**Hand-over after the visit: plug-in power supply for a modular data centre switch**

The customer builds modular switches. Several AC-DC supplies share the load in each chassis, and a technician must be able to change one while the switch runs. They want 4,000 a year. Our factory cost should stay under 650 dollars.

**Power**
- 6 kW at 50 V DC from two separate mains cords; half of that on one cord.
- Full power from 208 V, reduced power down to 100 V, never over 16 A a cord.
- A 20 ms mains gap must not show at the output.
- IEC 62368-1 applies.

**Fixed by the chassis** (mm, from the front plate's front face and lower edge)
- Front plate 100 x 216. Rear panel 445 back.
- Bay 100 wide inside, floor at 13.5. It is 188 high as far as 170 back, then 105 high.
- Four M4 threads, 77 x 202 apart. Two holes for 6 mm key pins: one in the upper row, 25.5 left of the middle; one in the middle of the lower row.
- A slot in the bay's ceiling, 12 back and right of the middle, is free for a safety lock.
- Their floating blind-mate connector: mid-width, 66 up, 100 N to mate.
- Cool air, up to 35 °C, comes from the rear and leaves at the front, at most 20 K warmer.

**Cords**
- C19 plugs into C20 inlets. Plug bodies are 29 to 31 high and up to 24.5 wide. A tug must not loosen them.

**Handling**
- 10 kg at most.
- A grip with 25 mm for gloved fingers that takes a 300 N pull.
- No loose parts to drop into the rack.
- A module that is delivering power must not come out.
- A 12 mm finger must reach nothing live or turning.

# The design

## What the bay and the cords ask

Each cord feeds its own 3 kW converter, so one dead cord costs half the power. At an expected 92% efficiency each draws 3,000 / 0.92 = 3,260 W, which is 15.7 A at 208 V. The whole module loses 6,000 / 0.92 − 6,000 = 520 W. Carrying that off at a 20 K rise takes about 22 l/s of air.

The mechanical cases are a 300 N pull on the grip, 100 N on the rear connector, and a pull on a running module. I budget 8.2 kg and size the handle for four times that weight, 320 N.

## Two converters in 100 mm

The bulk capacitors set the layout. Two of 1,000 µF on each 400 V bus, used down to 263 V, hold ½ × 0.002 × (400² − 263²) = 91 J. That lasts 28 ms, or 22 ms if they are 20% under size. They are 60 mm tall.

| Choice | Taken | Weighed | Why it loses |
|---|---|---|---|
| Boards | One on each side wall, face to face | Both the same way up, stacked | 8 + 2 + 60 = 70 mm each; 140 does not fit in 105 |
| Board design | One, turned over for the left side | A left and a right board | Two boards to lay out, stock and test, against the cost aim |
| Fan | One 92 mm, in the tall front | Four of 40 mm at the rear | The connector's 17 mm flange leaves (96.6 − 17) / 2 = 39.8 mm on each side, so they do not fit; and four fans to buy |
| Case | Punched and bent sheet | Cast shell | Large dies for 4,000 a year |
| Lock | Pawl on the standby knob | Microswitch | Acts only once the module moves |
| Cord hold | Band and wedge | Wire bail | Must match the plug's length, which the customer leaves open |

The board faces stand 79 mm apart. Turning one board over puts its capacitors high where the other's are low, so they pass each other and end 19 mm from the opposite board.

The front stacks up as inlets, fan, then knob and lamps. The inlets stand upright: lying side by side, their 53 mm flanges would need 106 mm.

## Making the air pass the fins

The fan draws air through 172 rear vents of 4.9 mm square, 40% of the rear face. It leaves through 120 holes in a raised grille, with about as much open area as the fan's ring.

Each converter has three extruded sinks with fins along the air. The boost stage sheds 2 × 12 + 16 + 24 = 64 W, the most of the three, so its sink has 14 fins; the others have 10. Two baffles between the boards and foam dams behind them close the easy ways round. I expect about 25 l/s, still to be tested.

The boost and bridge sinks are live. Film covers their fin tips and lines the side walls.

## A running module stays put

A quarter turn of the knob closes the enable contact and swings a 3 mm pawl up through the lid. It stands 7 mm proud, in the bay's slot. The end of the lid's slot stops the turn.

Carried by the 6 mm brass shaft alone, 300 N at 22 mm gives 300 × 22 / (π × 6³ / 32) = 310 MPa even before its flat is counted, too much. So the lid's slot leaves only 0.4 mm on each side, and the pawl leans on its edge. The pawl is hardened so that it does not take a set first: 300 × 22 / (9.3 × 3² / 6) = 470 MPa beside its shaft hole.

## Grip, screws and cords

The handle spans the grille and leaves 30 mm over it for fingers. Its grip is grooved from behind. As a simple beam it sees 320 × 105 / 4 = 8,400 N mm on about 96 mm³, so 88 MPa, against roughly 160 MPa yield for the casting.

Four sprung captive screws have 5.6 mm of travel. Sprung out, their tips lie flush with the plate's back.

Each cord clamp is a steel band, 24.9 mm wide inside and 31.5 high between its pips. Folding is to hold 0.3 mm, so the smallest band is 24.6 by 31.2 and still takes the largest plug. Drawn at that size, a band could come out 0.2 mm too narrow and 0.1 too low. Its screw rises 25° toward the user, clear of the plug, and drives a wedge 9.5 mm down a ramp. The wedge closes by 9.5 × sin 25° = 4.0 mm and grips bodies down to about 28.1 mm, or 28.4 in the largest band. A clip draws it back.

## 120 A to the rear

Each pole is six loose copper leaves of 0.5 mm. The 16 mm arm carries 120 / (16 × 3) = 2.5 A/mm², and at most 4 across its bolt hole. Loose leaves bend 36 times more easily than a solid 3 mm bar, so they take up the tolerance between boards and rear panel.

The connector makes earth first, then power, then signals.

## Materials and processes at 4,000 a year

| Pieces | Material | Process | What it asks of the shape |
|---|---|---|---|
| Faceplate, handle | Aluminium A380 | Die cast, drilled, painted | Draft, even walls, rounded edges |
| Sides, floor, lid, step cover, front and rear panels | Steel DC01, 1.2 mm, zinc plated | Turret punched, bent | One thickness, tapped collars |
| Cord clamp | Steel DC01 | Stamped, folded, case hardened | Room between bends |
| Clamp wedge | Steel S235 | Sawn, drilled | One slanted face |
| Pawl; switch plate | Steel C45, hardened; DC01 | Laser cut | Flat |
| Knob on its hub | PC-ABS; brass | Moulded over a turned insert | Draft, a neck to hold |
| Bezel, key pins, tie posts | Brass, steel, aluminium | Turned from bar | Stock drills and taps |
| Heat sinks | Aluminium 6063 | Extruded, sawn, tapped | Fins over 1 mm, gaps over a tenth of their depth |
| Bus bar leaves | Copper, tinned | Blanked | Flat, round corners |
| Liners, fin covers, baffles | Flame-retardant polycarbonate | Die cut; front baffle also bent | Wide webs |
| Thermal pads; air dams | Silicone; foam | Die cut | Wide webs |
| Boards | FR4 | Etched, soldered | 8 mm from mains to output copper |

The cost aim settles the sheet case: punching needs no large tool.

Bought: fan, inlets, rotary switch, thermal switches, connector, captive screws, semiconductors, magnetics, capacitors, lamps, standoffs and fasteners.

## Building it from the walls inward

1. Clinch standoffs and studs into the sheet.
2. Screw devices to sinks, glue a thermal switch to each boost sink, and screw sinks to boards; solder and test.
3. Fit liner, dams and one converter to each side.
4. Build the front: faceplate, panel, handle, inlets, clamps, fan, lamps, switch and knob.
5. Join the left side, front and tie posts. Stand the baffles in the left board, then close the right side over them. Connect the leads.
6. Bolt on bus bars and connector, then the rear panel.
7. Plug the floor's earth lead onto the connector. Close floor, step cover and lid. Test earth bond and insulation.

## Check against the brief

| Target | Verdict |
|---|---|
| 6 kW at 50 V, half on one cord | To be tested |
| 16 A a cord from 208 V, reduced power down to 100 V | To be tested; 15.7 A at the expected efficiency and a power factor of 1. At 100 V the firmware must hold each cord's output to about 100 × 16 × 0.92 = 1,470 W |
| Load shared, module changed while the switch runs | To be tested; ORing MOSFETs are fitted, the sharing has to be worked out |
| 20 ms gap | Not yet met; 22 ms with capacitors 20% under size, but 18 ms once age takes a further 20%: larger capacitors or a lower end voltage must be worked out |
| IEC 62368-1 | To be tested |
| Plate and bay | Met: 100 x 216 plate; case 99.1 wide over the standoff heads, 187 and 104 high, step at 168, rear panel at 445 |
| Chassis threads, key holes, ceiling slot | Places met: screws 77 x 202 apart; 6 mm pins 25.5 left above and in the middle below; pawl 12 back, 25.5 right. The customer must still give the ceiling slot's length and width |
| Connector, 100 N | Position met, mid-width and 66 up; load to be tested |
| 20 K air rise | To be tested; about 18 K at 25 l/s |
| Plugs 29 to 31 high, 24.5 wide | Fits: the smallest band that folding may give leaves 24.9 − 0.3 − 24.5 = 0.1 mm in width and 31.5 − 0.3 − 31 = 0.2 in height, and the largest still grips plugs 29 high; hold against a tug to be tested |
| 10 kg | To be weighed; 8.2 kg budgeted |
| 25 mm for fingers, 300 N | Fingers met, 30 mm; grip at 88 MPa under 320 N, the plate behind its feet to be tested |
| No loose parts | Met: screws and wedges are captive |
| Locked while running | Not yet shown: the pawl reaches 6.5 mm into the ceiling, but the contact must open before it clears, about 52° into the turn back. That and the lid's share of the load are to be worked out; strength under 300 N to be tested |
| 12 mm finger | Met: grille holes are 6.4 mm at most, rear vents 4.9, the lid's slot 3.8 wide; discharge of an unplugged inlet's pins to be tested |
| 650 dollars | Not costed, so open until the parts are priced; served by one board design, a punched case and a single fan |

Weak spots:
- One fan cools both converters, with little air to spare. If it stops they overheat, so each boost sink carries an insulated thermal switch. When hot, it cuts the supply of its converter's gate drivers without firmware; its trip point is to be tested.
- The bridge rectifier may reach about 122 °C of the 150 allowed; to be tested.
- Nothing is sealed against liquid.
- There is no remote voltage sensing.
- The firmware is still to be written, and holds up release.
- A swap needs a screwdriver, and a second hand under the case; the latter stays open, as told below.

## A falling module

With one hand the module would drop as it leaves the bay, so a safe one-handed swap is missed. The lid's rear end must get a sprung catch that stops it in the ceiling slot, while the bay still bears it. Its spring, its seat under a ceiling only 0.5 mm above the lid, and its release have to be worked out. The catch is not yet in the model that follows. It holds up release, because it keeps people from harm.

design.py (build123d, millimetres) builds the pieces and their assembly, and ends with product, the parts list, where each made piece names the folder of its shop programs. Its other words: bodies: what moves as one, the first standing still; joins: how the copies of a body hold; joints: a tree, each at 0 in the pose drawn; holds_by: the pair that keeps a setting, or hand, or load; flexible: thin and springy; stops: copies that meet at the end of a range; loops: pins that close a linkage; cables: drawn only; order: each copy with the way it comes from, and how far; show: about six seconds of the product at work; stands: false if it is held, hung or bolted down; mounted: what a wall, door or bench holds; hosted: borne by the machine named in part_of; part_of: the larger machine; in_place: wound, tied or threaded where it sits; carries: the load of its use; yearly: how many are made in a year; spec: the ratings, loads, sizes and flows of such a product; tools: tool points with their payload. Part 1 of 2:

FILE: design.py
"""Hot-swap 6 kW AC-DC power supply module: two 3 kW converters face each other in a stepped steel case."""
import math

from build123d import *


TIGHT = 0.05  # of the bezel and the ferrules in their seats, before they are knurled; the knurls are left out

# Faceplate; its front is y = 0
FACE_W, FACE_H, FACE_T = 100, 216, 3
FAN_Z, FAN_PITCH = 119, 82.5  # 92 mm fan seat
VENT, VENT_PITCH, VENT_ROWS = 6.3, 7.8, 12
DOME_FOOT, DOME_TOP, DOME_FLAT, DOME_H, DOME_WALL = 46.5, 39, 23.4, 4, 2
SEAT_W, SEAT_DEPTH, FERRULE_D = 17, 1, 6.4
CAPTIVE_X, CAPTIVE_EDGE, CAPTIVE_TRAVEL = 38.5, 7, 5.6
CAPTIVES = [(x, z) for z in (FACE_H - CAPTIVE_EDGE, CAPTIVE_EDGE) for x in (-CAPTIVE_X, CAPTIVE_X)]
KEY_PINS = [(-25.5, FACE_H - CAPTIVE_EDGE), (0, CAPTIVE_EDGE)]
KEY_D, KEY_L, KEY_POINT, KEY_TAP = 6, 11, 1.5, 6  # pins that key the module to its bay
FAN_SCREWS = [(i * FAN_PITCH / 2, FAN_Z + j * FAN_PITCH / 2) for i in (-1, 1) for j in (-1, 1)]
LAMP_Z, LAMP_PITCH = 189, 9
LAMPS = [(-42.5 + i * LAMP_PITCH, LAMP_Z) for i in range(5)]

# Handle
HANDLE_L, HANDLE_W, HANDLE_REACH, HANDLE_LEG, HANDLE_GRIP = 115, 10, 44, 10, 10
HANDLE_PITCH, HANDLE_TAP = HANDLE_L - HANDLE_LEG, 14
HANDLE_SCREWS = [(0, FAN_Z + j * HANDLE_PITCH / 2) for j in (-1, 1)]

# Standby knob and interlock
KNOB_X, KNOB_Z, KNOB_D, KNOB_FACE, KNOB_H, KNOB_TURN = 25.5, 183, 17, 6, 12, 90
BEZEL_D, BEZEL_TOP_D, BEZEL_H, BEZEL_BORE, BEZEL_SEAT = 26, 21.5, 6.5, 17.6, 20
SHAFT_D, SHAFT_FLAT = 6, 1.5  # the flat's distance from the axis
HUB_D, HUB_BORE, HUB_NECK, HUB_HEAD, HUB_END, HUB_SCREW = 12, 10.5, (7, 2), 9, 4.5, -7  # the knob's insert
PAWL_Y, PAWL_T, PAWL_W, PAWL_REACH, PAWL_HUB = 10.5, 3, 10, 25, 14
SET_M3 = 4  # holes in which a piece is set true before its screws are tightened
SWITCH_POST, SWITCH_POSTS, SWITCH_PEG, PLATE_T = 16, [(13, 9.5), (-13, -9.5)], (-7.6, -5.7), 2

# Inlets, IEC 60320 C20, and cord clamps
INLET_X, INLET_Z, INLET_PITCH, INLET_FLANGE, INLET_CUT = 25.4, 43.7, 42, 3, (25.4, 33.4)
INLETS = [(-INLET_X, INLET_Z), (INLET_X, INLET_Z)]
INLET_SCREWS = [(x, z + j * INLET_PITCH / 2) for x, z in INLETS for j in (-1, 1)]
CLAMP_T, CLAMP_W, CLAMP_H, CLAMP_L = 1.2, 27.3, 34.3, 22  # the largest plug still fits a band folded 0.3 too narrow and too low
FOOT_TOP, FOOT_HALF, BAND_END = 25.6, 4.5, 3.4
LIP, LIP_ANGLE, LIP_H, TAB_W, TAB_X = 2.5, 45, 26, 6.5, 6
PIP_D, PIP_H, PIPS = 1.5, 0.2, [(-8, 6), (-8, 14), (-2, 10)]  # x, z: pressed inward in the band's top and bottom
CLAMP_SEAT, EAR_HALF, RAMP = (7.5, 22, 18), 4, 25  # the clamp screw's seat; its axis rises toward the user, away from the cord
RAMP_SPAN, RAMP_GAP, SLIT = (-16, -4), 0.1, 1.5  # the slope under which the wedge runs
WEDGE_W, WEDGE_L, WEDGE_TOP, WEDGE_TRAVEL, WEDGE_PARK = 6, 5, 4, 9.5, 0.4  # it closes by 4, from 0.4 outside the band
CLAMP_SCREW, POINT_D, WEDGE_HOLE, CLIP_T, CLIP_GROOVE = 18, 2, 2.1, 0.4, 1.5  # a clip on the screw's point draws the wedge back
NECK_D, NECK_L, LAST_TURN = 2.3, 2.9, 0.5  # undone, the screw turns freely with its neck in the ear, and so cannot force the clip off
EARTHS, STUD_D = [(-5.5, 54), (5.5, 54)], 4  # a stud for each cord

# Case, 1.2 mm steel, bent at a radius of one thickness
T, HALF, FLANGE, EDGE, CORNER = 1.2, 49.5, 15, 8.5, 2
FLOOR, DECK, ROOF, STEP, BACK = 14, 118, 201, 168, 445
INNER = HALF - T
WEB = INNER - 2 * T  # half the flat width between two flanges
MID = (FLOOR + DECK) / 2
SIDE_OUTLINE = [(FACE_T, FLOOR), (BACK - CORNER, FLOOR), (BACK, FLOOR + CORNER), (BACK, DECK - CORNER), (BACK - CORNER, DECK), (STEP, DECK), (STEP, ROOF), (FACE_T, ROOF)]
FRONT_FLANGE, FRONT_TABS, FRONT_WEB = 16, [(FLOOR + FLANGE + 0.5, 75), (153, ROOF - FLANGE - 0.5)], (FLOOR + T + 0.3, ROOF - T - 0.3)
FRONT_EAR = [(80, WEB), (87, INNER - 0.2), (141, INNER - 0.2), (148, WEB)]  # z, x: beside the fan the wall is as wide as the case
STEP_FLANGE, STEP_SPAN, DECK_FROM, ROOF_FLANGE = 19.5, (DECK + 8, FRONT_TABS[1][1]), STEP + 8, 23
REAR_SPAN, REAR_WEB, REAR_LIP = (FLOOR + FLANGE + 0.5, DECK - FLANGE - 0.5), (FLOOR + T + 0.3, DECK - T - 0.3), 10
REAR_VENT, REAR_PITCH, REAR_GRID, REAR_VENT_X = 4.9, 6.1, (5, 15), 23.5  # 40% of the rear face is open
EDGE_VENTS, EDGE_VENT_X = 11, REAR_VENT_X + (REAR_GRID[0] + 1) / 2 * REAR_PITCH  # the outer row stops short of the corners, which carry the connector's load
PAWL_SLOT = (KNOB_X - 20, KNOB_X + PAWL_W / 2, PAWL_T + 0.8)  # from, to, width
CSK_D, CSK_CONE, CLEAR_M3, COLLAR_H = 6.5, 120, 3.4, 1.2
STANDOFF_D, STANDOFF_HEX = 5.4, 6.4
SIDE_SCREWS = {"front": [(13.5, 53), (13.5, 165)], "lid": [(27, ROOF - EDGE)], "step": [(153, 155), (153, 180)], "deck": [(y, DECK - EDGE) for y in (193, 305, 403)],
               "rear": [(BACK - EDGE, MID + j * 25) for j in (-1, 1)], "post": [(53, MID), (196, MID)], "floor": [(y, FLOOR + EDGE) for y in (58, 226, 394)]}
ROOF_SCREWS = [(-26.5, 151), (26.5, 151)]
POST_HEX, POST_TAP = 6, 7

# Boards: x runs along the case, y from the board's middle line; the left converter is the right one turned over
STANDOFF, BOARD_T, CARD_T, BOARD_X, BOARD_W, BOARD_M3, POST_HOLE = 8, 2, 1.6, (48, 433), 98, 3.7, 9
BOARD_HOLES = [(55, 42), (55, -42), (152, 17), (174, -16), (263, -14), (360, 0)]
BOARD_SCREWS = {-1: BOARD_HOLES[:1] + BOARD_HOLES[2:], 1: BOARD_HOLES[1:]}  # each side uses the upper one of the two front holes
LINER_W, LINER_T = 73, 0.5
SINK_L, SINK_W, SINK_H, SPINE, FIN, FIN_PITCH, FINS = 78, 28, 36, 7, 1.3, 3.7, 5
BOOST_FINS = 4  # more on the boost stage's sink, which has the most heat and the warmest air
BOOST_H = SINK_H + BOOST_FINS * FIN_PITCH
REBATE = (1.5, 2)  # keeps the sink off the devices' pads
FOOT_Y = (REBATE[0] + SPINE) / 2
SINK_Y, SINK_FEET, SINK_TAP, PAD_T, PAD_H = 20, (-20, 20), 7, 0.5, 26
DEVICE_X, DEVICE_Z, LEAD_Y, LEAD_L = (-30, -10, 10, 30), SINK_H / 2, 2.4, 3
TRIP_SIZE, TRIP_Z, TRIP_LEADS = (8, 5, 14), 30, (-1.6, -4)  # the boost sink's thermal switch sits above the devices; its leads run down between two of them
SINKS = [(102, 0), (315, 0), (375, 180)]  # boost stage, switching bridge, output stage: place and turn
FILTER_CHOKE, BOOST_CHOKE, TRANSFORMER, BULK_CAPS = (108, -28), (176, 27), (298, -25), [(217, 29), (253, 29)]
CORE_LIFT, PRIMARY_X, SECONDARY_X = 2, -22, 26  # the transformer's insulating base, and its rows of pins
TERMINAL, TERMINAL_Z, TERMINALS = 10, 8, [(425, -13), (419, 13)]  # plus and minus
MAINS_PADS, FUSE, SIGNAL_PLUG = [(57, -12), (57, -25)], (68, -26), (412, 42)
DRIVE_CARD, DRIVE_T, HEADER_H, HEADER_PITCH = (194, 250, -47, -9), 1, 2.5, 2.54
CARD_HEADERS = [((197, -29), 0, 8), ((221, -11.5), 90, 8), ((247, -13), 0, 2), ((247, -24), 0, 2)]  # place, turn, pins; the gates have their own
CONTROL_Z, CONTROL_X, CONTROL_W, CONTROL_HOLES = 164, (100, 164), 56, [(123, 10), (145, -11)]
CONTROL_PLUGS = {"right": (120, 23), "left": (142, 23), "host": (159, 6), "lamps": (126, -23), "switch": (105, -6), "fan": (105, 7)}
LAMP_POST, LAMP_BOARD, LAMP_POSTS, LAMP_PLUG = 6, (-46.5, -2.5, 169, 195), [(-40, 175), (-10, 175)], (-25, 175)

# Air: two baffles between the boards and foam dams under them leave it little way but through the fins
BOARD_TOP = HALF - STANDOFF - BOARD_T
BAFFLE_T, BAFFLE_GAP, BAFFLE_SLOTS, SLOT_SIZE = 1, 0.5, [(140.5, -42), (355, -2)], (6, 1.4)  # each has a tab in both boards
BAFFLE_VENT, BAFFLE_VENTS = 12, [(way * (BOARD_TOP - 14), MID + way * 20) for way in (-1, 1)]  # air for the mains filters
HOOD_TOP, HOOD_END, HOOD_NOTCH, HARNESS_NOTCH = DECK - T - 0.4, DECK_FROM - 2, (5, 148), 5  # the front baffle's hood reaches under the deck
REAR_NOTCH = (-11, MID + 2)  # x and lower end: it holds the harnesses off the right transformer
DAM_X, DAM_W, DAM_T = (145, 315), 6, 8

# Output
LEAF_T, LEAVES, BAR_W, ARM_W, ARM_L = 0.5, 6, 14.5, 16, 18  # each pole is a pack of loose leaves, which gives along the case
BAR_T, BAR_X = LEAVES * LEAF_T, BOARD_TOP - TERMINAL_Z
PLUG_CUT, PLUG_PITCH, PLUG_FLANGE, SIGNAL_AT = (15, 74), 84, 6, 31
FLOOR_EARTH = (7, 390)  # a stud for the connector's leading earth

UP = (Align.CENTER, Align.CENTER, Align.MIN)
DOWN = (Align.CENTER, Align.CENTER, Align.MAX)


def across(y):
    """The plane at depth y, facing the front; its coordinates are x and z."""
    return Plane.XZ.offset(-y)


def on_front(spots, y=0):
    return [across(y).location * Pos(x, z) for x, z in spots]


def on_back(spots, y):
    return [place * Rot(0, 180, 0) for place in on_front(spots, y)]


def on_side(spots, x, way):
    return [Plane((x, y, z), (0, 1, 0), (way, 0, 0)).location for y, z in spots]


def box(x0, x1, y0, y1, z0, z1):
    return Pos(x0, y0, z0) * Solid.make_box(x1 - x0, y1 - y0, z1 - z0)


def strip(plane, start, end, points, t=T):
    """Bent sheet: its middle line lies in plane, and it runs from start to end along the plane's normal."""
    with BuildPart() as sheet:
        with BuildSketch(plane.offset(start)):
            with BuildLine():
                FilletPolyline(points, radius=1.5 * t)
            trace(line_width=t)
        extrude(amount=end - start, dir=plane.z_dir)
    return sheet.part


def channel(face, reach):
    """The middle line of a channel between the sides, from the web's outer face to the flanges' edge."""
    x, web = INNER - T / 2, face + math.copysign(T / 2, reach)
    return [(-x, face + reach), (-x, web), (x, web), (x, face + reach)]


def collars(places):
    """Extruded M3 collars, as high as a nut; each place lies on the sheet's outer face."""
    with Locations(places):
        Cylinder((3 + T) / 2, T + COLLAR_H, align=DOWN)
        Cylinder(1.5, T + COLLAR_H, align=DOWN, mode=Mode.SUBTRACT)


def side_collars(*groups):
    spots = [spot for group in groups for spot in SIDE_SCREWS[group]]
    return on_side(spots, INNER, 1) + on_side(spots, -INNER, -1)


def octagon(half):
    return [(i * a, j * b) for i, j, turn in ((1, 1, 1), (-1, 1, -1), (-1, -1, 1), (1, -1, -1)) for a, b in ((half, DOME_FLAT), (DOME_FLAT, half))[::turn]]


def dome(foot, y_foot, top, y_top):
    return Solid.make_loft([Wire.make_polygon([(x, y, FAN_Z + z) for x, z in octagon(half)]) for half, y in ((foot, y_foot), (top, y_top))], ruled=True)


def dome_hollow():
    return dome(DOME_FOOT - 1, FACE_T, DOME_TOP - 0.5, DOME_WALL - DOME_H)


def make_faceplate(seat=BEZEL_SEAT, ferrule=FERRULE_D):
    """Die cast; the seats of bezel and ferrules are cast small and then cut to size."""
    steps = [(i - (VENT_ROWS - 1) / 2) for i in range(VENT_ROWS)]
    vents = [(i * VENT_PITCH, FAN_Z + j * VENT_PITCH) for i in steps for j in steps if abs(i) + abs(j) <= 8]
    with BuildPart() as vent:
        with BuildSketch():
            Rectangle(VENT + 0.1, VENT + 0.1)
        extrude(amount=-DOME_H - FACE_T, taper=2)
    with BuildPart() as plate:
        with BuildSketch(across(FACE_T)):
            with Locations((0, FACE_H / 2)):
                RectangleRounded(FACE_W, FACE_H, 1.5)
        extrude(amount=FACE_T, taper=3)
        fillet(plate.edges().group_by(Axis.Y)[0], 0.5)
        add(dome(DOME_FOOT, 0, DOME_TOP, -DOME_H))
        add(dome_hollow(), mode=Mode.SUBTRACT)
        with BuildSketch(across(SEAT_DEPTH)):
            with Locations([(x, z + math.copysign(5, z - FAN_Z)) for x, z in CAPTIVES]):
                SlotCenterToCenter(10, SEAT_W, rotation=90)
        extrude(amount=SEAT_DEPTH, mode=Mode.SUBTRACT)
        with BuildSketch(across(0)):
            with Locations(INLETS):
                RectangleRounded(*INLET_CUT, 2)
            for spots, d in ((CAPTIVES, ferrule), (LAMPS, 5.3), (HANDLE_SCREWS, 5.5), (INLET_SCREWS, CLEAR_M3), ([(KNOB_X, KNOB_Z)], seat)):
                with Locations(spots):
                    Circle(d / 2)
        extrude(amount=-FACE_T, mode=Mode.SUBTRACT)
        with Locations(on_front(FAN_SCREWS)):
            CounterSinkHole(2.25, 3.85, FACE_T, 90)
        with Locations(on_front(KEY_PINS)):
            CounterSinkHole(CLEAR_M3 / 2, 2.9, FACE_T, 90)
        with Locations(on_front(vents, -DOME_H)):
            add(vent.part, mode=Mode.SUBTRACT)
    return plate.part


def handle_outside():
    with BuildPart() as block:
        with BuildSketch():
            Rectangle(HANDLE_W, HANDLE_L)
        extrude(amount=HANDLE_REACH, taper=1)
        fillet(block.edges().filter_by(Axis.X).group_by(Axis.Z)[-1], 6)
        fillet([e for e in block.edges() if abs(e.center().X) > 1 and e.center().Z > 1], 1.5)
    return block.part


def make_handle(tapped=True):
    """Stands on its feet at z = 0. The grip is grooved from behind."""
    opening, under = HANDLE_L - 2 * HANDLE_LEG, HANDLE_REACH - HANDLE_GRIP
    outside = handle_outside()
    with BuildPart() as handle:
        add(outside)
        with BuildSketch(Plane.YZ) as gap:
            Trapezoid(opening, under, 88.5, align=(Align.CENTER, Align.MIN))
            fillet(gap.vertices().group_by(Axis.Y)[-1], 5)
        extrude(amount=HANDLE_W, both=True, mode=Mode.SUBTRACT)
        with BuildSketch(Plane.XY.offset(under - 5)):
            SlotOverall(opening - 2.5, 4.2, rotation=90)
        extrude(amount=HANDLE_GRIP + 2, taper=3, mode=Mode.SUBTRACT)
        fillet(handle.edges().filter_by_position(Axis.Z, HANDLE_REACH - 3.01, HANDLE_REACH - 2.99).filter_by(lambda e: abs(e.center().X) < 2), 1)
        with GridLocations(1, HANDLE_PITCH, 1, 2):
            Cone(1.9, 1.6, 12, align=UP, mode=Mode.SUBTRACT)
            if tapped:
                Cylinder(2.1, HANDLE_TAP + 3, align=UP, mode=Mode.SUBTRACT)
                Cylinder(2.5, HANDLE_TAP, align=UP, mode=Mode.SUBTRACT)
    return handle.part


def standoffs_of(way):
    """Where standoffs are clinched in the right (1) or the left (-1) side."""
    return [(x, MID - way * y) for x, y in BOARD_SCREWS[way]] + [(x, CONTROL_Z - y) for x, y in CONTROL_HOLES if way > 0]


def make_side(way):
    with BuildPart() as side:
        with BuildSketch(Plane.YZ.offset(way * INNER)):
            Polygon(*SIDE_OUTLINE, align=None)
        extrude(amount=way * T, dir=(1, 0, 0))
        with Locations(on_side([spot for spots in SIDE_SCREWS.values() for spot in spots], way * HALF, way)):
            CounterSinkHole(CLEAR_M3 / 2, CSK_D / 2, T, CSK_CONE)
        with Locations(on_side(standoffs_of(way), way * HALF, way)):
            Hole(STANDOFF_D / 2, T)
    return side.part


def make_right_side():
    return make_side(1)


def make_left_side():
    """Like the right side, with the standoffs of its own converter."""
    return make_side(-1)


def make_floor():
    with BuildPart() as floor:
        add(strip(Plane.XZ, -BACK, -FACE_T, channel(FLOOR, FLANGE)))
        collars(side_collars("floor"))
        with Locations((*FLOOR_EARTH, FLOOR + T)):
            Hole(STUD_D / 2, T)
    return floor.part


def make_lid():
    sheet = strip(Plane.XZ, -STEP, -FACE_T, channel(ROOF, -FLANGE))
    with BuildPart() as lid:
        add(sheet)
        collars(side_collars("lid"))
        with Locations([(x, y, ROOF) for x, y in ROOF_SCREWS]):
            CounterSinkHole(CLEAR_M3 / 2, CSK_D / 2, T, CSK_CONE)
        with Locations((PAWL_SLOT[0], PAWL_Y + PAWL_T / 2, ROOF)):
            Box(PAWL_SLOT[1] - PAWL_SLOT[0], PAWL_SLOT[2], T, align=(Align.MIN, Align.CENTER, Align.MAX), mode=Mode.SUBTRACT)
    return lid.part


def make_step_cover():
    """The low top and the wall of the step, with a flange under the lid."""
    deck, wall, ledge = DECK - T / 2, STEP - T / 2, ROOF - 1.5 * T
    sheets = [strip(Plane.YZ, -WEB, WEB, [(BACK, deck), (wall, deck), (wall, ledge), (STEP - ROOF_FLANGE, ledge)]),
              strip(Plane.XZ, -BACK, -DECK_FROM, channel(DECK, -FLANGE)), strip(Plane.XY, *STEP_SPAN, channel(STEP, -STEP_FLANGE))]
    with BuildPart() as cover:
        add(sheets)
        collars(side_collars("deck", "step") + [Pos(x, y, ROOF - T) for x, y in ROOF_SCREWS])
    return cover.part


FAN_WINDOW, LAMP_WINDOW = octagon(DOME_FOOT - 1), (44, 7)
PANEL_POSTS = LAMP_POSTS + [(KNOB_X + x, KNOB_Z + z) for x, z in SWITCH_POSTS]
PANEL_HOLES = [([(KNOB_X, KNOB_Z)], HUB_D + 2), (HANDLE_SCREWS, 5.5), (FAN_SCREWS, 4.5), (EARTHS, STUD_D), (PANEL_POSTS, STANDOFF_D)]


def make_front_panel():
    """The steel wall behind the faceplate."""
    tabs = [strip(Plane.XY, *span, channel(FACE_T, FRONT_FLANGE)) for span in FRONT_TABS]
    with BuildPart() as panel:
        with BuildSketch(across(FACE_T)):
            edge = [(FRONT_WEB[0], WEB), *FRONT_EAR, (FRONT_WEB[1], WEB)]
            Polygon(*[(way * x, z) for way in (1, -1) for z, x in edge[::way]], align=None)
        extrude(amount=-T)
        add(tabs)
        with BuildSketch(across(FACE_T)):
            with Locations(LAMPS[2]):
                Rectangle(*LAMP_WINDOW)
            for spots, d in PANEL_HOLES:
                with Locations(spots):
                    Circle(d / 2)
            with Locations(INLETS):
                RectangleRounded(*INLET_CUT, 2)
            with Locations((0, FAN_Z)):
                Polygon(*FAN_WINDOW, align=None)
        extrude(amount=-T, mode=Mode.SUBTRACT)
        collars(side_collars("front") + on_front(INLET_SCREWS, FACE_T))
    return panel.part


PLUG_SCREWS = [(0, MID + j * PLUG_PITCH / 2) for j in (-1, 1)]

def make_rear_panel():
    """The air inlet and the seat of the output connector; lips above and below stiffen it."""
    web, low, high = BACK - T / 2, REAR_WEB[0] + T / 2, REAR_WEB[1] - T / 2
    sheets = [strip(Plane.XY, *REAR_SPAN, channel(BACK, -FLANGE)), strip(Plane.YZ, -WEB, WEB, [(BACK - REAR_LIP, low), (web, low), (web, high), (BACK - REAR_LIP, high)])]
    with BuildPart() as panel:
        add(sheets)
        with BuildSketch(across(BACK)):
            with Locations((0, MID)):
                RectangleRounded(*PLUG_CUT, 1)
            with Locations(PLUG_SCREWS):
                Circle(SET_M3 / 2)
        extrude(amount=T, mode=Mode.SUBTRACT)
        collars(side_collars("rear"))
        for x, grid in ((REAR_VENT_X, REAR_GRID), (EDGE_VENT_X, (1, EDGE_VENTS))):
            with Locations(on_front([(-x, MID), (x, MID)], BACK)), GridLocations(REAR_PITCH, REAR_PITCH, *grid):
                Box(REAR_VENT, REAR_VENT, T, align=UP, mode=Mode.SUBTRACT)
    return panel.part


# Along the clamp screw: z = 0 is the seat of its head. It is drawn screwed right in; undone, it draws the wedge up out of the band. The wedge meets the ear's collar only if the screw is pulled on into its last turn.
SLOPE, ON_RAMP = math.radians(RAMP), Pos(CLAMP_SEAT) * Rot(-RAMP, 0, 0)
CHEEK_X, CHEEK_TOP = (CLAMP_W - CLAMP_T) / 2 - CLAMP_SEAT[0], WEDGE_TOP + RAMP_GAP - CLAMP_T
EAR_TOP = CHEEK_TOP + 2 * CLAMP_T


def on_cheek(y, z):
    return tuple((ON_RAMP * Pos(0, y, z)).position)[1:]

def cheek_outline(ramp=0, ear=0):
    """The upper half of the wall, from rear to front. For the flat blank: the lengths of the ramp's flap and of the ear's."""
    (rear, front), root = RAMP_SPAN, -2 * CLAMP_T
    edge = [(CHEEK_TOP - 0.4, rear), (CHEEK_TOP + ramp, rear), (CHEEK_TOP + ramp, front), (CHEEK_TOP - 0.4, front), (CHEEK_TOP - 0.4, front + CLAMP_T), (EAR_TOP, front + CLAMP_T),
            (EAR_TOP, root + ear), (-EAR_HALF, root + ear), (-EAR_HALF, root - 0.4), (-EAR_HALF - SLIT, root - 0.4)]
    corners = [on_cheek(*corner) for corner in edge]
    return [(0, -root), *corners, (corners[-1][0], CLAMP_L), (0, CLAMP_L)]


def make_cord_clamp():
    """A band round the plug, with its feet on z = 0. One wall rises to a cheek that carries the screw's tapped ear and the ramp over the wedge."""
    t, root = CLAMP_T, 2 * CLAMP_T
    x, y, roof = (CLAMP_W - t) / 2, (CLAMP_H - t) / 2, CHEEK_TOP + 1.5 * t
    knee, reach = CLAMP_L + 1.5 * t * math.tan(math.radians(LIP_ANGLE / 2)), LIP + 1.5 * t * math.tan(math.radians(LIP_ANGLE / 2))
    out, tip = reach * math.sin(math.radians(LIP_ANGLE)), knee + reach * math.cos(math.radians(LIP_ANGLE))
    band = strip(Plane.XY, root, CLAMP_L, [(BAND_END, y), (-x, y), (-x, -y), (x, -y), (x, 0)], t)
    sheets = [strip(Plane.YZ, -FOOT_HALF, BAND_END, [(FOOT_TOP, t / 2), (y, t / 2), (y, CLAMP_L)], t),
              strip(Plane.YZ, -FOOT_HALF, FOOT_HALF, [(-FOOT_TOP, t / 2), (-y, t / 2), (-y, CLAMP_L)], t),
              strip(Plane.XZ, -LIP_H / 2, LIP_H / 2, [(-x, root), (-x, knee), (-x - out, tip)], t),
              *[strip(Plane.YZ, at - TAB_W / 2, at + TAB_W / 2, [(-y, root), (-y, knee), (-y - out, tip)], t) for at in (-TAB_X, TAB_X)],
              ON_RAMP * strip(Plane.XY, *RAMP_SPAN, [(CHEEK_X, CHEEK_TOP - 0.2), (CHEEK_X, roof), (-EAR_HALF, roof)], t),
              ON_RAMP * strip(Plane.XZ, -EAR_TOP, EAR_HALF, [(CHEEK_X, -root - 0.2), (CHEEK_X, -t / 2), (-EAR_HALF, -t / 2)], t)]
    with BuildPart() as clamp:
        add([band, *sheets])
        with BuildSketch(Plane.YZ.offset(x - t / 2)):
            Polygon(*cheek_outline(), align=None)
        extrude(amount=t, dir=(1, 0, 0))
        with GridLocations(1, INLET_PITCH, 1, 2):
            Hole(1.55, t)
        collars([ON_RAMP])
        with Locations([Pos(across_band, way * CLAMP_H / 2, along) * Rot(-way * 90, 0, 0) for way in (-1, 1) for across_band, along in PIPS]):
            Cylinder(PIP_D / 2, t + PIP_H, align=DOWN)
            Cylinder(PIP_D / 2, PIP_H, align=DOWN, mode=Mode.SUBTRACT)
    return clamp.part


WEDGE_PARKED = -CLAMP_T - COLLAR_H - WEDGE_L / 2
WEDGE_AT = WEDGE_PARKED - WEDGE_TRAVEL
WEDGE_SOLE = (CLAMP_H / 2 - CLAMP_T + WEDGE_PARK - on_cheek(0, WEDGE_PARKED)[0]) / math.cos(SLOPE)
CLIP_AT = WEDGE_AT - WEDGE_L / 2 - 0.1 - CLIP_T


def make_clamp_wedge():
    """The clamp screw pushes it down the ramp onto the plug, and so the plug into the inlet."""
    z, rise = WEDGE_L / 2, WEDGE_L / 2 * math.tan(SLOPE)
    with BuildPart() as wedge:
        with BuildSketch(Plane.YZ):
            Polygon((WEDGE_TOP, -z), (WEDGE_TOP, z), (WEDGE_SOLE - rise, z), (WEDGE_SOLE + rise, -z), align=None)
        extrude(amount=WEDGE_W / 2, both=True)
        Hole(WEDGE_HOLE / 2)
    return wedge.part


BEZEL_PROFILE = [(BEZEL_SEAT / 2 - 0.2, -FACE_T + 0.2), ((BEZEL_SEAT + TIGHT) / 2, -FACE_T + 0.8), ((BEZEL_SEAT + TIGHT) / 2, 0),
                 (BEZEL_D / 2, 0), (BEZEL_D / 2, 2), (BEZEL_TOP_D / 2, BEZEL_H)]
BEZEL_CROWN = 9


def make_bezel():
    with BuildPart() as bezel:
        with BuildSketch(Plane.XZ):
            with BuildLine():
                Polyline((BEZEL_TOP_D / 2, BEZEL_H), (BEZEL_BORE / 2, BEZEL_H), (BEZEL_BORE / 2, BEZEL_PROFILE[0][1]), *BEZEL_PROFILE[:-1])
                RadiusArc(*BEZEL_PROFILE[-2:], -BEZEL_CROWN)
            make_face()
        revolve(axis=Axis.Z)
    return bezel.part


def d_section(play):
    """The switch shaft's section, with its flat toward +y."""
    with BuildSketch() as section:
        Circle(SHAFT_D / 2 + play)
        split(bisect_by=Plane.ZX.offset(SHAFT_FLAT + play), keep=Keep.BOTTOM)
    return section.sketch


KNOB_RIM, KNOB_BAR = 1, 4.3  # the skirt's edge over the faceplate, and the bar's width


def make_knob_hub():
    """Its set screw bears on the shaft's flat, and its end keeps the pawl on the shaft. Neck and knurled head lie in the knob."""
    neck, top = HUB_NECK
    with BuildPart() as hub:
        for d, z0, z1 in ((HUB_D, -PAWL_Y, KNOB_RIM), (neck, KNOB_RIM, top), (HUB_HEAD, top, HUB_END)):
            with Locations((0, 0, z0)):
                Cylinder(d / 2, z1 - z0, align=UP)
        with Locations((0, 0, -PAWL_Y)):
            Cylinder(SHAFT_D / 2, HUB_BORE, align=UP, mode=Mode.SUBTRACT)
        with Locations(Pos(0, 0, HUB_SCREW) * Rot(-90, 0, 0)):
            Cylinder(1.5, HUB_D, align=UP, mode=Mode.SUBTRACT)
    return hub.part


def make_knob():
    """Skirt and bar, moulded over the hub."""
    hub = make_knob_hub()
    with BuildPart() as knob:
        with BuildSketch(Plane.YZ) as section:
            with Locations((0, KNOB_RIM)):
                Rectangle(KNOB_D + 2, KNOB_FACE - KNOB_RIM, align=(Align.CENTER, Align.MIN))
            with Locations((0, KNOB_FACE)):
                Trapezoid(KNOB_BAR, KNOB_H - KNOB_FACE, 88, align=(Align.CENTER, Align.MIN))
            fillet([v for v in section.vertices() if abs(v.X) < KNOB_BAR and v.Y < KNOB_H - 1], 2.5)
            fillet(section.vertices().group_by(Axis.Y)[-1], 0.6)
        extrude(amount=KNOB_D, both=True)
        with Locations((0, 0, KNOB_RIM)):
            Cone(KNOB_D / 2, KNOB_D / 2 - 0.3, KNOB_H - KNOB_RIM, align=UP, mode=Mode.INTERSECT)
        add(hub, mode=Mode.SUBTRACT)
    return knob.part


def make_pawl():
    """Turned to on, it stands out through the lid into a slot of the bay."""
    hole = d_section(0.1)
    with BuildPart() as pawl:
        with BuildSketch():
            Circle(PAWL_HUB / 2)
            RectangleRounded(PAWL_REACH, PAWL_W, 2, align=(Align.MAX, Align.CENTER))
            add(hole, mode=Mode.SUBTRACT)
        extrude(amount=PAWL_T)
    return pawl.part


def make_switch_plate():
    """Carries the rotary switch behind the pawl."""
    with BuildPart() as plate:
        with BuildSketch():
            Circle(12)
            SlotCenterPoint((0, 0), SWITCH_POSTS[0], 10)
            Circle(5.1, mode=Mode.SUBTRACT)
            with Locations(SWITCH_POSTS):
                Circle(SET_M3 / 2, mode=Mode.SUBTRACT)
            with Locations(SWITCH_PEG):
                Circle(1.1, mode=Mode.SUBTRACT)
        extrude(amount=PLATE_T)
    return plate.part


def make_key_pin():
    with BuildPart() as pin:
        Cylinder(KEY_D / 2, KEY_L, align=UP)
        chamfer(pin.edges().sort_by(Axis.Z)[-1], KEY_POINT)
        Cylinder(1.25, KEY_TAP + 1.5, align=UP, mode=Mode.SUBTRACT)
        Cylinder(1.5, KEY_TAP, align=UP, mode=Mode.SUBTRACT)
    return pin.part


def make_tie_post():
    """Holds the two sides apart."""
    with BuildPart() as post:
        with BuildSketch():
            RegularPolygon(POST_HEX / 2, 6, major_radius=False)
        extrude(amount=INNER, both=True)
        with Locations(Pos(0, 0, INNER), Pos(0, 0, -INNER) * Rot(180, 0, 0)):
            Cylinder(1.25, POST_TAP + 2, align=DOWN, mode=Mode.SUBTRACT)
            Cylinder(1.5, POST_TAP, align=DOWN, mode=Mode.SUBTRACT)
    return post.part


def sink_outline(more=0):
    """The extruded section: a spine with fins, and a wider gap for the screws."""
    lows = [i * FIN_PITCH for i in range(FINS)] + [SINK_H - FIN + i * FIN_PITCH for i in range(1 - FINS, more + 1)]
    comb = [point for low in lows for point in ((SPINE, low), (SINK_W, low), (SINK_W, low + FIN), (SPINE, low + FIN))]
    return [(0, REBATE[1]), REBATE, (REBATE[0], 0), *comb[1:-1], (0, lows[-1] + FIN)]


def make_heat_sink(more=0):
    """The devices lie on y = 0 and the board on z = 0."""
    with BuildPart() as sink:
        with BuildSketch(Plane.YZ):
            Polygon(*sink_outline(more), align=None)
        extrude(amount=SINK_L / 2, both=True)
        with Locations(on_front([(x, DEVICE_Z) for x in DEVICE_X])):
            Hole(1.5, SPINE)
        with Locations([(x, FOOT_Y) for x in SINK_FEET]):
            Cylinder(1.25, SINK_TAP + 2, align=UP, mode=Mode.SUBTRACT)
            Cylinder(1.5, SINK_TAP, align=UP, mode=Mode.SUBTRACT)
    return sink.part


def make_boost_heat_sink():
    return make_heat_sink(BOOST_FINS)


def make_fin_cover(high=SINK_H):
    """Film on the fin tips of a live sink: it keeps the air in the fins, and insulates them from the case."""
    with BuildPart() as cover:
        with BuildSketch():
            RectangleRounded(SINK_L, high, 1, align=(Align.CENTER, Align.MIN))
        extrude(amount=LINER_T)
    return cover.part


def make_boost_fin_cover():
    return make_fin_cover(BOOST_H)


def make_air_dam():
    """Foam across the liner, on which the board presses."""
    with BuildPart() as dam:
        with BuildSketch():
            RectangleRounded(DAM_W, LINER_W, 1)
        extrude(amount=DAM_T)
    return dam.part


def baffle_outline(slot, start, *end):
    """Corners x, z from those on one board's side, which are given as the height over it and its y. It stands on the left board and clears the right one."""
    near, far = (slot[1] + way * (SLOT_SIZE[0] - SLOT_SIZE[1]) / 2 for way in (-1, 1))
    half = [(0, start), (0, near), (-BOARD_T, near), (-BOARD_T, far), (0, far), *end]
    return [(way * (BOARD_TOP - high) - BAFFLE_GAP * (way > 0), MID - way * y) for way in (-1, 1) for high, y in half]


def notch(x, edge, end):
    return [(x + HARNESS_NOTCH / 2, edge), (x + HARNESS_NOTCH / 2, end), (x - HARNESS_NOTCH / 2, end), (x - HARNESS_NOTCH / 2, edge)]


LANE, RIM, HOOD_ROOT = SINK_Y - PAD_T - BAFFLE_GAP, MID - FLOOR - T - BAFFLE_GAP, BAFFLE_SLOTS[0][0] + 1.5 * BAFFLE_T
FRONT_BAFFLE = [(x, min(z, HOOD_TOP - 2 * BAFFLE_T)) for x, z in baffle_outline(BAFFLE_SLOTS[0], -RIM, (0, 15), (23, 15), (23, LANE), (BOOST_H + BAFFLE_GAP, LANE), (BOOST_H + BAFFLE_GAP, RIM))]
HOOD_SPAN = sorted(x for x, z in FRONT_BAFFLE if z == HOOD_TOP - 2 * BAFFLE_T)
HOOD = [(BAFFLE_GAP - INNER, HOOD_ROOT), (BAFFLE_GAP - INNER, HOOD_END), *notch(HOOD_NOTCH[0], HOOD_END, HOOD_NOTCH[1])[::-1], (INNER - BAFFLE_GAP, HOOD_END), (INNER - BAFFLE_GAP, HOOD_ROOT)]
REAR_BAFFLE = baffle_outline(BAFFLE_SLOTS[1], -LANE, (0, LANE))
REAR_BAFFLE[6:6] = notch(REAR_NOTCH[0], MID + LANE, REAR_NOTCH[1])[::-1]


def make_front_baffle():
    """A wall round the two boost sinks, and a hood that shuts off the tall room."""
    y, z = BAFFLE_SLOTS[0][0], HOOD_TOP - BAFFLE_T / 2
    knee = strip(Plane.YZ, *HOOD_SPAN, [(y, z - 5), (y, z), (y + 5, z)], BAFFLE_T)
    with BuildPart() as baffle:
        with BuildSketch(across(y)):
            Polygon(*FRONT_BAFFLE, align=None)
            with Locations(BAFFLE_VENTS):
                Circle(BAFFLE_VENT / 2, mode=Mode.SUBTRACT)
        extrude(amount=BAFFLE_T / 2, both=True)
        add(knee)
        with BuildSketch(Plane.XY.offset(z)):
            Polygon(*HOOD, align=None)
        extrude(amount=BAFFLE_T / 2, both=True)
    return baffle.part


def make_rear_baffle():
    """Shuts the lane between the four rear sinks."""
    with BuildPart() as baffle:
        with BuildSketch(across(BAFFLE_SLOTS[1][0])):
            Polygon(*REAR_BAFFLE, align=None)
        extrude(amount=BAFFLE_T / 2, both=True)
    return baffle.part


PAD_DROP = 3  # the pad's middle lies under its holes


def make_thermal_pad():
    """Insulates the devices from their sink."""
    with BuildPart() as pad:
        with BuildSketch():
            with Locations((0, -PAD_DROP)):
                RectangleRounded(SINK_L + 4, PAD_H, 1)
            with Locations([(x, 0) for x in DEVICE_X]):
                Circle(1.6, mode=Mode.SUBTRACT)
        extrude(amount=PAD_T)
    return pad.part


LINER_HOLES = [(x, y) for x, y in BOARD_HOLES if abs(y) < LINER_W / 2] + [(x, 0) for x, _ in SIDE_SCREWS["post"]]
LINER_X, LINER_HOLE = (BOARD_X[0] - 6, BOARD_X[1] - 5), 7


def make_liner():
    """Film between a converter and its side of the case."""
    with BuildPart() as liner:
        with BuildSketch():
            with Locations((sum(LINER_X) / 2, 0)):
                RectangleRounded(LINER_X[1] - LINER_X[0], LINER_W, 2)
            with Locations(LINER_HOLES):
                Circle(LINER_HOLE / 2, mode=Mode.SUBTRACT)
        extrude(amount=LINER_T)
    return liner.part


BAR_ENDS = [(BAR_X, -TERMINALS[0][1]), (-BAR_X, TERMINALS[0][1])]
BAR_HOLES = [(BAR_ENDS, 5), ([(0, ARM_L)], 6)]


def bar_outline():
    """Corners with their radii: a slanted bar with round ends, and an upright arm."""
    slope = BAR_ENDS[0][1] / BAR_X
    along, side = Vector(1, slope).normalized() * BAR_W / 2, Vector(-slope, 1).normalized() * BAR_W / 2
    ends = [(*tuple(way * (Vector(BAR_ENDS[0]) + along + k * side))[:2], BAR_W / 2 - 0.5) for way in (-1, 1) for k in (-1, 1)]
    x, edge, top = ARM_W / 2, BAR_W / 2 * math.hypot(1, slope), ARM_L + ARM_W / 2
    return ends + [(x, edge + x * slope, 2), (x, top, x - 0.5), (-x, top, x - 0.5), (-x, edge - x * slope, 2)]


def make_bus_bar():
    """One leaf. It joins like poles of both converters; its arm is bolted to the output connector."""
    corners = bar_outline()
    with BuildPart() as bar:
        with BuildSketch() as sketch:
            Polygon(*[corner[:2] for corner in corners], align=None)
            for x, y, radius in corners:
                fillet(sketch.vertices().sort_by_distance((x, y, 0))[0], radius)
            for spots, d in BAR_HOLES:
                with Locations(spots):
                    Circle(d / 2, mode=Mode.SUBTRACT)
        extrude(amount=LEAF_T)
    return bar.part


SINK_PLACES = [Pos(x, 0) * Rot(0, 0, turn) * Pos(0, SINK_Y) for x, turn in SINKS]
SINK_HOLES = [tuple((place * Pos(x, FOOT_Y)).position)[:2] for place in SINK_PLACES for x in SINK_FEET]
DEVICES = ["MOSFET", "MOSFET", "Boost diode", "Bridge rectifier"] + ["MOSFET"] * 4 + ["ORing MOSFET"] * 2 + ["Output rectifier"] * 2
DEVICE_PLACES = [place * Pos(x, -PAD_T) for place in SINK_PLACES for x in DEVICE_X]
TO247, BRIDGE_T, LEAD_HOLE = (-5.45, 0, 5.45), 3.6, 1.5
LEADS = {**dict.fromkeys(DEVICES, TO247), "Boost diode": TO247[::2], "Bridge rectifier": (-7.62, -2.54, 2.54, 7.62)}
LEAD_HOLES = [[tuple((place * Pos(x, -LEAD_Y)).position)[:2] for x in LEADS[kind]] for kind, place in zip(DEVICES, DEVICE_PLACES)]
LAMP_LEADS, LAMP_HOLE = [[(-x + dx, z) for dx in (-1.27, 1.27)] for x, z in LAMPS], 0.9
TRIP_HOLES = ([tuple((SINK_PLACES[0] * Pos(0, y)).position)[:2] for y in TRIP_LEADS], 1)


def around(places, xs, ys):
    return [(px + x, py + y) for px, py in places for y in ys for x in xs]


HEADER_PLACES = [(Pos(*spot) * Rot(0, 0, turn), pins) for spot, turn, pins in CARD_HEADERS]
HEADER_LEADS = ([tuple((place * Pos(0, (i - (pins - 1) / 2) * HEADER_PITCH)).position)[:2] for place, pins in HEADER_PLACES for i in range(pins)], 1)
HEAVY_LEADS = {"mains": (MAINS_PADS, 2), "fuse": (around([FUSE], [0], (-17.1, -9.5, 9.5, 17.1)), 2), "filter": (around([FILTER_CHOKE], (-12, 12), (-10, 10)), 1.8),
               "boost": (around([BOOST_CHOKE], [0], (-13, 13)), 2.2), "bulk": (around(BULK_CAPS, [0], (-5, 5)), 2), "primary": (around([TRANSFORMER], [PRIMARY_X], (14, -14)), 2.5),
               "secondary": (around([TRANSFORMER], [SECONDARY_X], (14, 2.5, -2.5, -14)), 3), "terminals": (around(TERMINALS, (-3.8, 0, 3.8), (-3.8, 3.8)), 1.8)}


def bare_board(x0, x1, y0, y1, thickness, *holes):
    """holes: pairs of places and their diameter."""
    with BuildPart() as board:
        with BuildSketch():
            with Locations(((x0 + x1) / 2, (y0 + y1) / 2)):
                Rectangle(x1 - x0, y1 - y0)
            for spots, d in holes:
                with Locations(spots):
                    Circle(d / 2, mode=Mode.SUBTRACT)
        extrude(amount=thickness)
    return board.part


def make_converter_board():
    """Filter, boost stage, resonant bridge, rectifier and ORing stage for one cord."""
    blank = bare_board(*BOARD_X, -BOARD_W / 2, BOARD_W / 2, BOARD_T, (BOARD_HOLES + SINK_HOLES, BOARD_M3), (sum(LEAD_HOLES, []), LEAD_HOLE), TRIP_HOLES, HEADER_LEADS, *HEAVY_LEADS.values())
    (front, _), (rear, _) = SIDE_SCREWS["post"]
    with BuildPart() as board:
        add(blank)
        with Locations((front, 0), (rear, 0)):
            Hole(POST_HOLE / 2)
        with Locations((front, 0)):
            Box(POST_HOLE * 2, POST_HOLE, BOARD_T, align=(Align.MAX, Align.CENTER, Align.MIN), mode=Mode.SUBTRACT)
        with BuildSketch(), Locations(BAFFLE_SLOTS):
            SlotOverall(*SLOT_SIZE, rotation=90)
        extrude(amount=BOARD_T, mode=Mode.SUBTRACT)
    return board.part


def make_drive_card():
    """The controllers of one converter's boost stage and bridge, and the monitor of its mains side."""
    return bare_board(*DRIVE_CARD, DRIVE_T, HEADER_LEADS)

def make_control_board():
    return bare_board(*CONTROL_X, -CONTROL_W / 2, CONTROL_W / 2, CARD_T, (CONTROL_HOLES, BOARD_M3))


def make_lamp_board():
    """Its parts face the rear, so that its x is the product's -x; the lamps stand on its underside."""
    x0, x1, z0, z1 = LAMP_BOARD
    return bare_board(-x1, -x0, z0, z1, CARD_T, ([(-x, z) for x, z in LAMP_POSTS], BOARD_M3), (sum(LAMP_LEADS, []), LAMP_HOLE))


# Bought parts
def recess(top, span, depth):
    """A cross recess, to be cut from a screw's head."""
    with BuildPart() as cross:
        with BuildSketch(Plane.XZ, Plane.YZ):
            Polygon((-span / 2, top), (-span / 6, top - depth), (span / 6, top - depth), (span / 2, top), align=None)
        extrude(amount=span / 9, both=True)
    return cross.part


WASHERS = {3: (0.5, 0.8), 4: (0.8, 0.9), 5: (1, 1.2)}  # plain and spring washer


def make_pan_screw(d, length, washers=False):
    """z = 0 bears on the work; washers are captive on the shank."""
    head, high = {3: (5.6, 2.4), 4: (8, 3.1), 5: (9.5, 3.7)}[d]
    plain, stack = WASHERS[d][0], sum(WASHERS[d]) * washers
    cross = recess(stack + high, d, high * 0.7)
    with BuildPart() as screw:
        with Locations((0, 0, stack)):
            Cylinder(head / 2, high, align=UP)
            fillet(screw.edges().sort_by(Axis.Z)[-1], high / 2)
            Cylinder(d / 2, length, align=DOWN)
        if washers:
            Cylinder(d, plain, align=UP)
            Cylinder(0.88 * d, stack, align=UP)
        add(cross, mode=Mode.SUBTRACT)
    return screw.part


SHOULDER = WEDGE_AT + WEDGE_L / 2
NECK_AT = SHOULDER + LAST_TURN

def make_clamp_screw():
    """Its shoulder pushes the wedge, in which its point turns."""
    plain, groove, neck = make_pan_screw(3, -SHOULDER), make_ring(4, CLIP_GROOVE, CLIP_T + 0.05), make_ring(4, NECK_D, NECK_L)
    with BuildPart() as screw:
        add(plain)
        Cylinder(POINT_D / 2, CLAMP_SCREW, align=DOWN)
        with Locations((0, 0, CLIP_AT)):
            add(groove, mode=Mode.SUBTRACT)
        with Locations((0, 0, NECK_AT)):
            add(neck, mode=Mode.SUBTRACT)
    return screw.part


def make_clip():
    with BuildPart() as clip:
        Cylinder(2, CLIP_T, align=UP)
        Hole(CLIP_GROOVE / 2)
        Box(2, 1.25, CLIP_T, align=(Align.MIN, Align.CENTER, Align.MIN), mode=Mode.SUBTRACT)
    return clip.part


def make_flat_screw(d, length, head, seat, cone):
    """z = 0 is the face in which its countersink, seat across, is cut."""
    slope = math.tan(math.radians(cone / 2))
    top, neck = (head - seat) / 2 / slope, (d - seat) / 2 / slope
    cross = recess(top + 0.1, d, d / 2)
    with BuildPart() as screw:
        with BuildSketch(Plane.XZ):
            Polygon((0, top + 0.1), (0, -length), (d / 2, -length), (d / 2, neck), (head / 2, top), (head / 2, top + 0.1), align=None)
        revolve(axis=Axis.Z)
        add(cross, mode=Mode.SUBTRACT)
    return screw.part


def make_nut(d, flats, high):
    with BuildPart() as nut:
        with BuildSketch():
            RegularPolygon(flats / 2, 6, major_radius=False)
            Circle(d / 2, mode=Mode.SUBTRACT)
        extrude(amount=high)
    return nut.part


def make_standoff(length):
    """The press sinks its head flush into the sheet, which flows into a groove behind it; only the head's face is drawn."""
    with BuildPart() as standoff:
        with BuildSketch():
            RegularPolygon(STANDOFF_HEX / 2, 6, major_radius=False, rotation=30)
        extrude(amount=-0.04)
        Cylinder(STANDOFF_D / 2, length, align=UP)
        Hole(1.5)
    return standoff.part


def make_lock_nut():
    nut = make_nut(4, 7, 3.2)
    with BuildPart() as lock:
        add(nut)
        Cylinder(3.3, 5, align=UP)
        Hole(2)
    return lock.part


def make_set_screw():
    with BuildPart() as screw:
        Cylinder(1.5, 5, align=DOWN)
        with BuildSketch():
            RegularPolygon(0.75, 6, major_radius=False)
        extrude(amount=-2, mode=Mode.SUBTRACT)
    return screw.part


TIE_LOOP = 12.4


def make_cable_tie():
    """Drawn tight, slantwise round a tie post at the origin and the leads that cross under it."""
    with BuildPart() as tie:
        with BuildSketch(Plane.XZ):
            with Locations((0, (POST_HEX - TIE_LOOP) / 2)):
                RectangleRounded(TIE_LOOP + 2, TIE_LOOP + 2, 3)
                RectangleRounded(TIE_LOOP, TIE_LOOP, 2, mode=Mode.SUBTRACT)
        extrude(amount=1.25, both=True)
        with Locations((0, 0, POST_HEX / 2 + 0.5)):
            Box(5, 4.7, 3.6, align=UP)
    return tie.part


def make_ring(outer, bore, high):
    with BuildPart() as ring:
        Cylinder(outer / 2, high, align=UP)
        if bore:
            Hole(bore / 2)
    return ring.part


def make_ring_terminal():
    with BuildPart() as terminal:
        with BuildSketch():
            Circle(4.25)
            Rectangle(8, 3.4, align=(Align.MIN, Align.CENTER))
            Circle(2.15, mode=Mode.SUBTRACT)
        extrude(amount=0.8)
        with BuildSketch(Plane.YZ.offset(7.8)):
            with Locations((0, 2)):
                Circle(2.45)
        extrude(amount=10.5)
    return terminal.part


def make_ferrule():
    with BuildPart() as ferrule:
        Cylinder((FERRULE_D + TIGHT) / 2, FACE_T - SEAT_DEPTH, align=DOWN)
        Cylinder(4.3, 8.5, align=UP)
        Cylinder(5, 1, align=UP)
        Hole(2.1)
    return ferrule.part


def make_captive_screw():
    """Drawn sprung out; z = 0 is the ferrule's seat."""
    skirt, top = 1 + CAPTIVE_TRAVEL, 17
    cross = recess(top, 4.6, 2.2)
    with BuildPart() as screw:
        with Locations((0, 0, skirt)):
            Cylinder(5, top - skirt, align=UP)
            fillet(screw.edges().sort_by(Axis.Z)[-1], 0.8)
            Cylinder(4.35, 7.7, align=UP, mode=Mode.SUBTRACT)
        with Locations((0, 0, SEAT_DEPTH - FACE_T)):
            Cylinder(2, top, align=UP)
        with BuildSketch(Plane.XY.offset(top)):
            Circle(3.6)
            Circle(3.3, mode=Mode.SUBTRACT)
        extrude(amount=-0.4, mode=Mode.SUBTRACT)
        add(cross, mode=Mode.SUBTRACT)
    return screw.part


INLET_PINS, INLET_DEPTH = [(4, -6.5), (4, 6.5), (-4, 0)], 26  # line, neutral, earth; IEC 60320: from outside, with earth up, line is on the left


def make_inlet():
    """IEC 60320 C20, upright: recess 21 x 29, blades 2 x 6."""
    floor = INLET_FLANGE - 20
    with BuildPart() as inlet:
        with BuildSketch():
            RectangleRounded(30, 53, 4)
        extrude(amount=INLET_FLANGE)
        fillet(inlet.edges().group_by(Axis.Z)[-1], 0.8)
        with BuildSketch():
            RectangleRounded(INLET_CUT[0] - 0.4, INLET_CUT[1] - 0.4, 2.2)
        extrude(amount=floor - 2)
        with BuildSketch(Plane.XY.offset(floor)):
            RectangleRounded(21, 29, 3)
        extrude(amount=20, mode=Mode.SUBTRACT)
        for (x, y), length in zip(INLET_PINS, (15, 15, 18)):
            with Locations((x, y, floor)):
                Box(2, 6, length, align=UP)
                Box(0.8, 6.3, INLET_DEPTH + floor, align=DOWN)
        with GridLocations(1, INLET_PITCH, 1, 2):
            Hole(CLEAR_M3 / 2)
    return inlet.part


FAN_S, FAN_T, FAN_FLANGE, FAN_BORE, FAN_HUB = 92, 38, 4, 88, 46


def make_fan_frame():
    """The outlet, with the struts, is z = 0."""
    with BuildPart() as frame:
        with BuildSketch(Plane.XY, Plane.XY.offset(FAN_T - FAN_FLANGE)):
            RectangleRounded(FAN_S - 0.2, FAN_S - 0.2, 4)
        extrude(amount=FAN_FLANGE)
        Cylinder(FAN_S / 2 - 0.3, FAN_T, align=UP)
        Hole(FAN_BORE / 2)
        Cylinder(FAN_HUB / 2, 3, align=UP)
        with PolarLocations((FAN_HUB + FAN_BORE) / 4, 4, 30):
            Box((FAN_BORE - FAN_HUB) / 2 + 2, 3, 3, align=UP)
        with GridLocations(FAN_PITCH, FAN_PITCH, 2, 2):
            Hole(2.25)
    return frame.part


def make_fan_rotor():
    with BuildPart() as blade:
        for r, lean in ((FAN_HUB / 2 - 2, 62), (FAN_BORE / 2 - 4.5, 48)):
            with BuildSketch(Plane((r, 0, 21), (0, math.cos(math.radians(lean)), math.sin(math.radians(lean))), (1, 0, 0))):
                Rectangle(34 if lean > 50 else 40, 1.6)
        loft()
    with BuildPart() as rotor:
        with Locations((0, 0, 3.4)):
            Cylinder(FAN_HUB / 2, FAN_T - 4, align=UP)
        fillet(rotor.edges().sort_by(Axis.Z)[-1], 2)
        with PolarLocations(0, 7):
            add(blade.part)
    return rotor.part


def make_rotary_switch():
    """z = 0 lies on the back of the switch plate, the bush points to the front."""
    with BuildPart() as switch:
        Cylinder(12.5, 13, align=DOWN)
        Cylinder(5, 7, align=UP)
        Cylinder(SHAFT_D / 2 + 0.05, 7, align=UP, mode=Mode.SUBTRACT)
        with Locations(SWITCH_PEG):
            Cylinder(1, PLATE_T, align=UP)
        with Locations((0, 0, -13)), GridLocations(10, 1, 2, 1):
            Box(0.5, 2.8, 6, align=DOWN)
    return switch.part


SWITCH_Y = FACE_T + SWITCH_POST + PLATE_T


def make_switch_shaft():
    flat = d_section(-0.015)
    with BuildPart() as shaft:
        Cylinder(SHAFT_D / 2 - 0.015, SWITCH_Y - PAWL_Y - PAWL_T, align=UP)
        with BuildSketch():
            add(flat)
        extrude(amount=SWITCH_Y - PAWL_Y + HUB_BORE - 1.5)
    return shaft.part


def make_lamp():
    with BuildPart() as lamp:
        Cylinder(2.5, 8.6, align=UP)
        fillet(lamp.edges().sort_by(Axis.Z)[-1], 2.4)
        Cylinder(2.9, 1, align=UP)
        with GridLocations(2.54, 1, 2, 1):
            Box(0.5, 0.5, 4, align=DOWN)
    return lamp.part


def make_device(leads, width=15.9, high=21, thick=5):
    """A TO-247 package, or a flat bridge; its back is y = 0 and the board's top is z = 0."""
    with BuildPart() as device:
        with Locations((0, -thick / 2, LEAD_L)):
            Box(width, thick, high, align=UP)
        with Locations([(x, -LEAD_Y, LEAD_L) for x in leads]):
            Box(1.2, 0.6, LEAD_L + BOARD_T + 1.5, align=DOWN)
        with Locations(on_front([(0, DEVICE_Z)])):
            Hole(1.8)
    return device.part


def make_thermal_switch():
    """Its back is y = 0, on the sink, and the board's top is z = 0; the leads are sleeved down to the board."""
    wide, thick, high = TRIP_SIZE
    with BuildPart() as switch:
        with Locations((0, -thick / 2, TRIP_Z)):
            Box(wide, thick, high, align=UP)
        with Locations([(0, y, TRIP_Z) for y in TRIP_LEADS]):
            Cylinder(0.6, TRIP_Z - 0.5, align=DOWN)
            Cylinder(0.3, TRIP_Z + BOARD_T + 1.5, align=DOWN)
    return switch.part


def make_header_pins(count):
    with BuildPart() as pins:
        with Locations((0, 0, -BOARD_T - 1)), GridLocations(1, HEADER_PITCH, 1, count):
            Box(0.64, 0.64, BOARD_T + HEADER_H + DRIVE_T + 2, align=UP)
    return pins.part


def make_header_bar(count):
    pins = make_header_pins(count)
    with BuildPart() as bar:
        Box(HEADER_PITCH, count * HEADER_PITCH, HEADER_H, align=UP)
        add(pins, mode=Mode.SUBTRACT)
    return bar.part
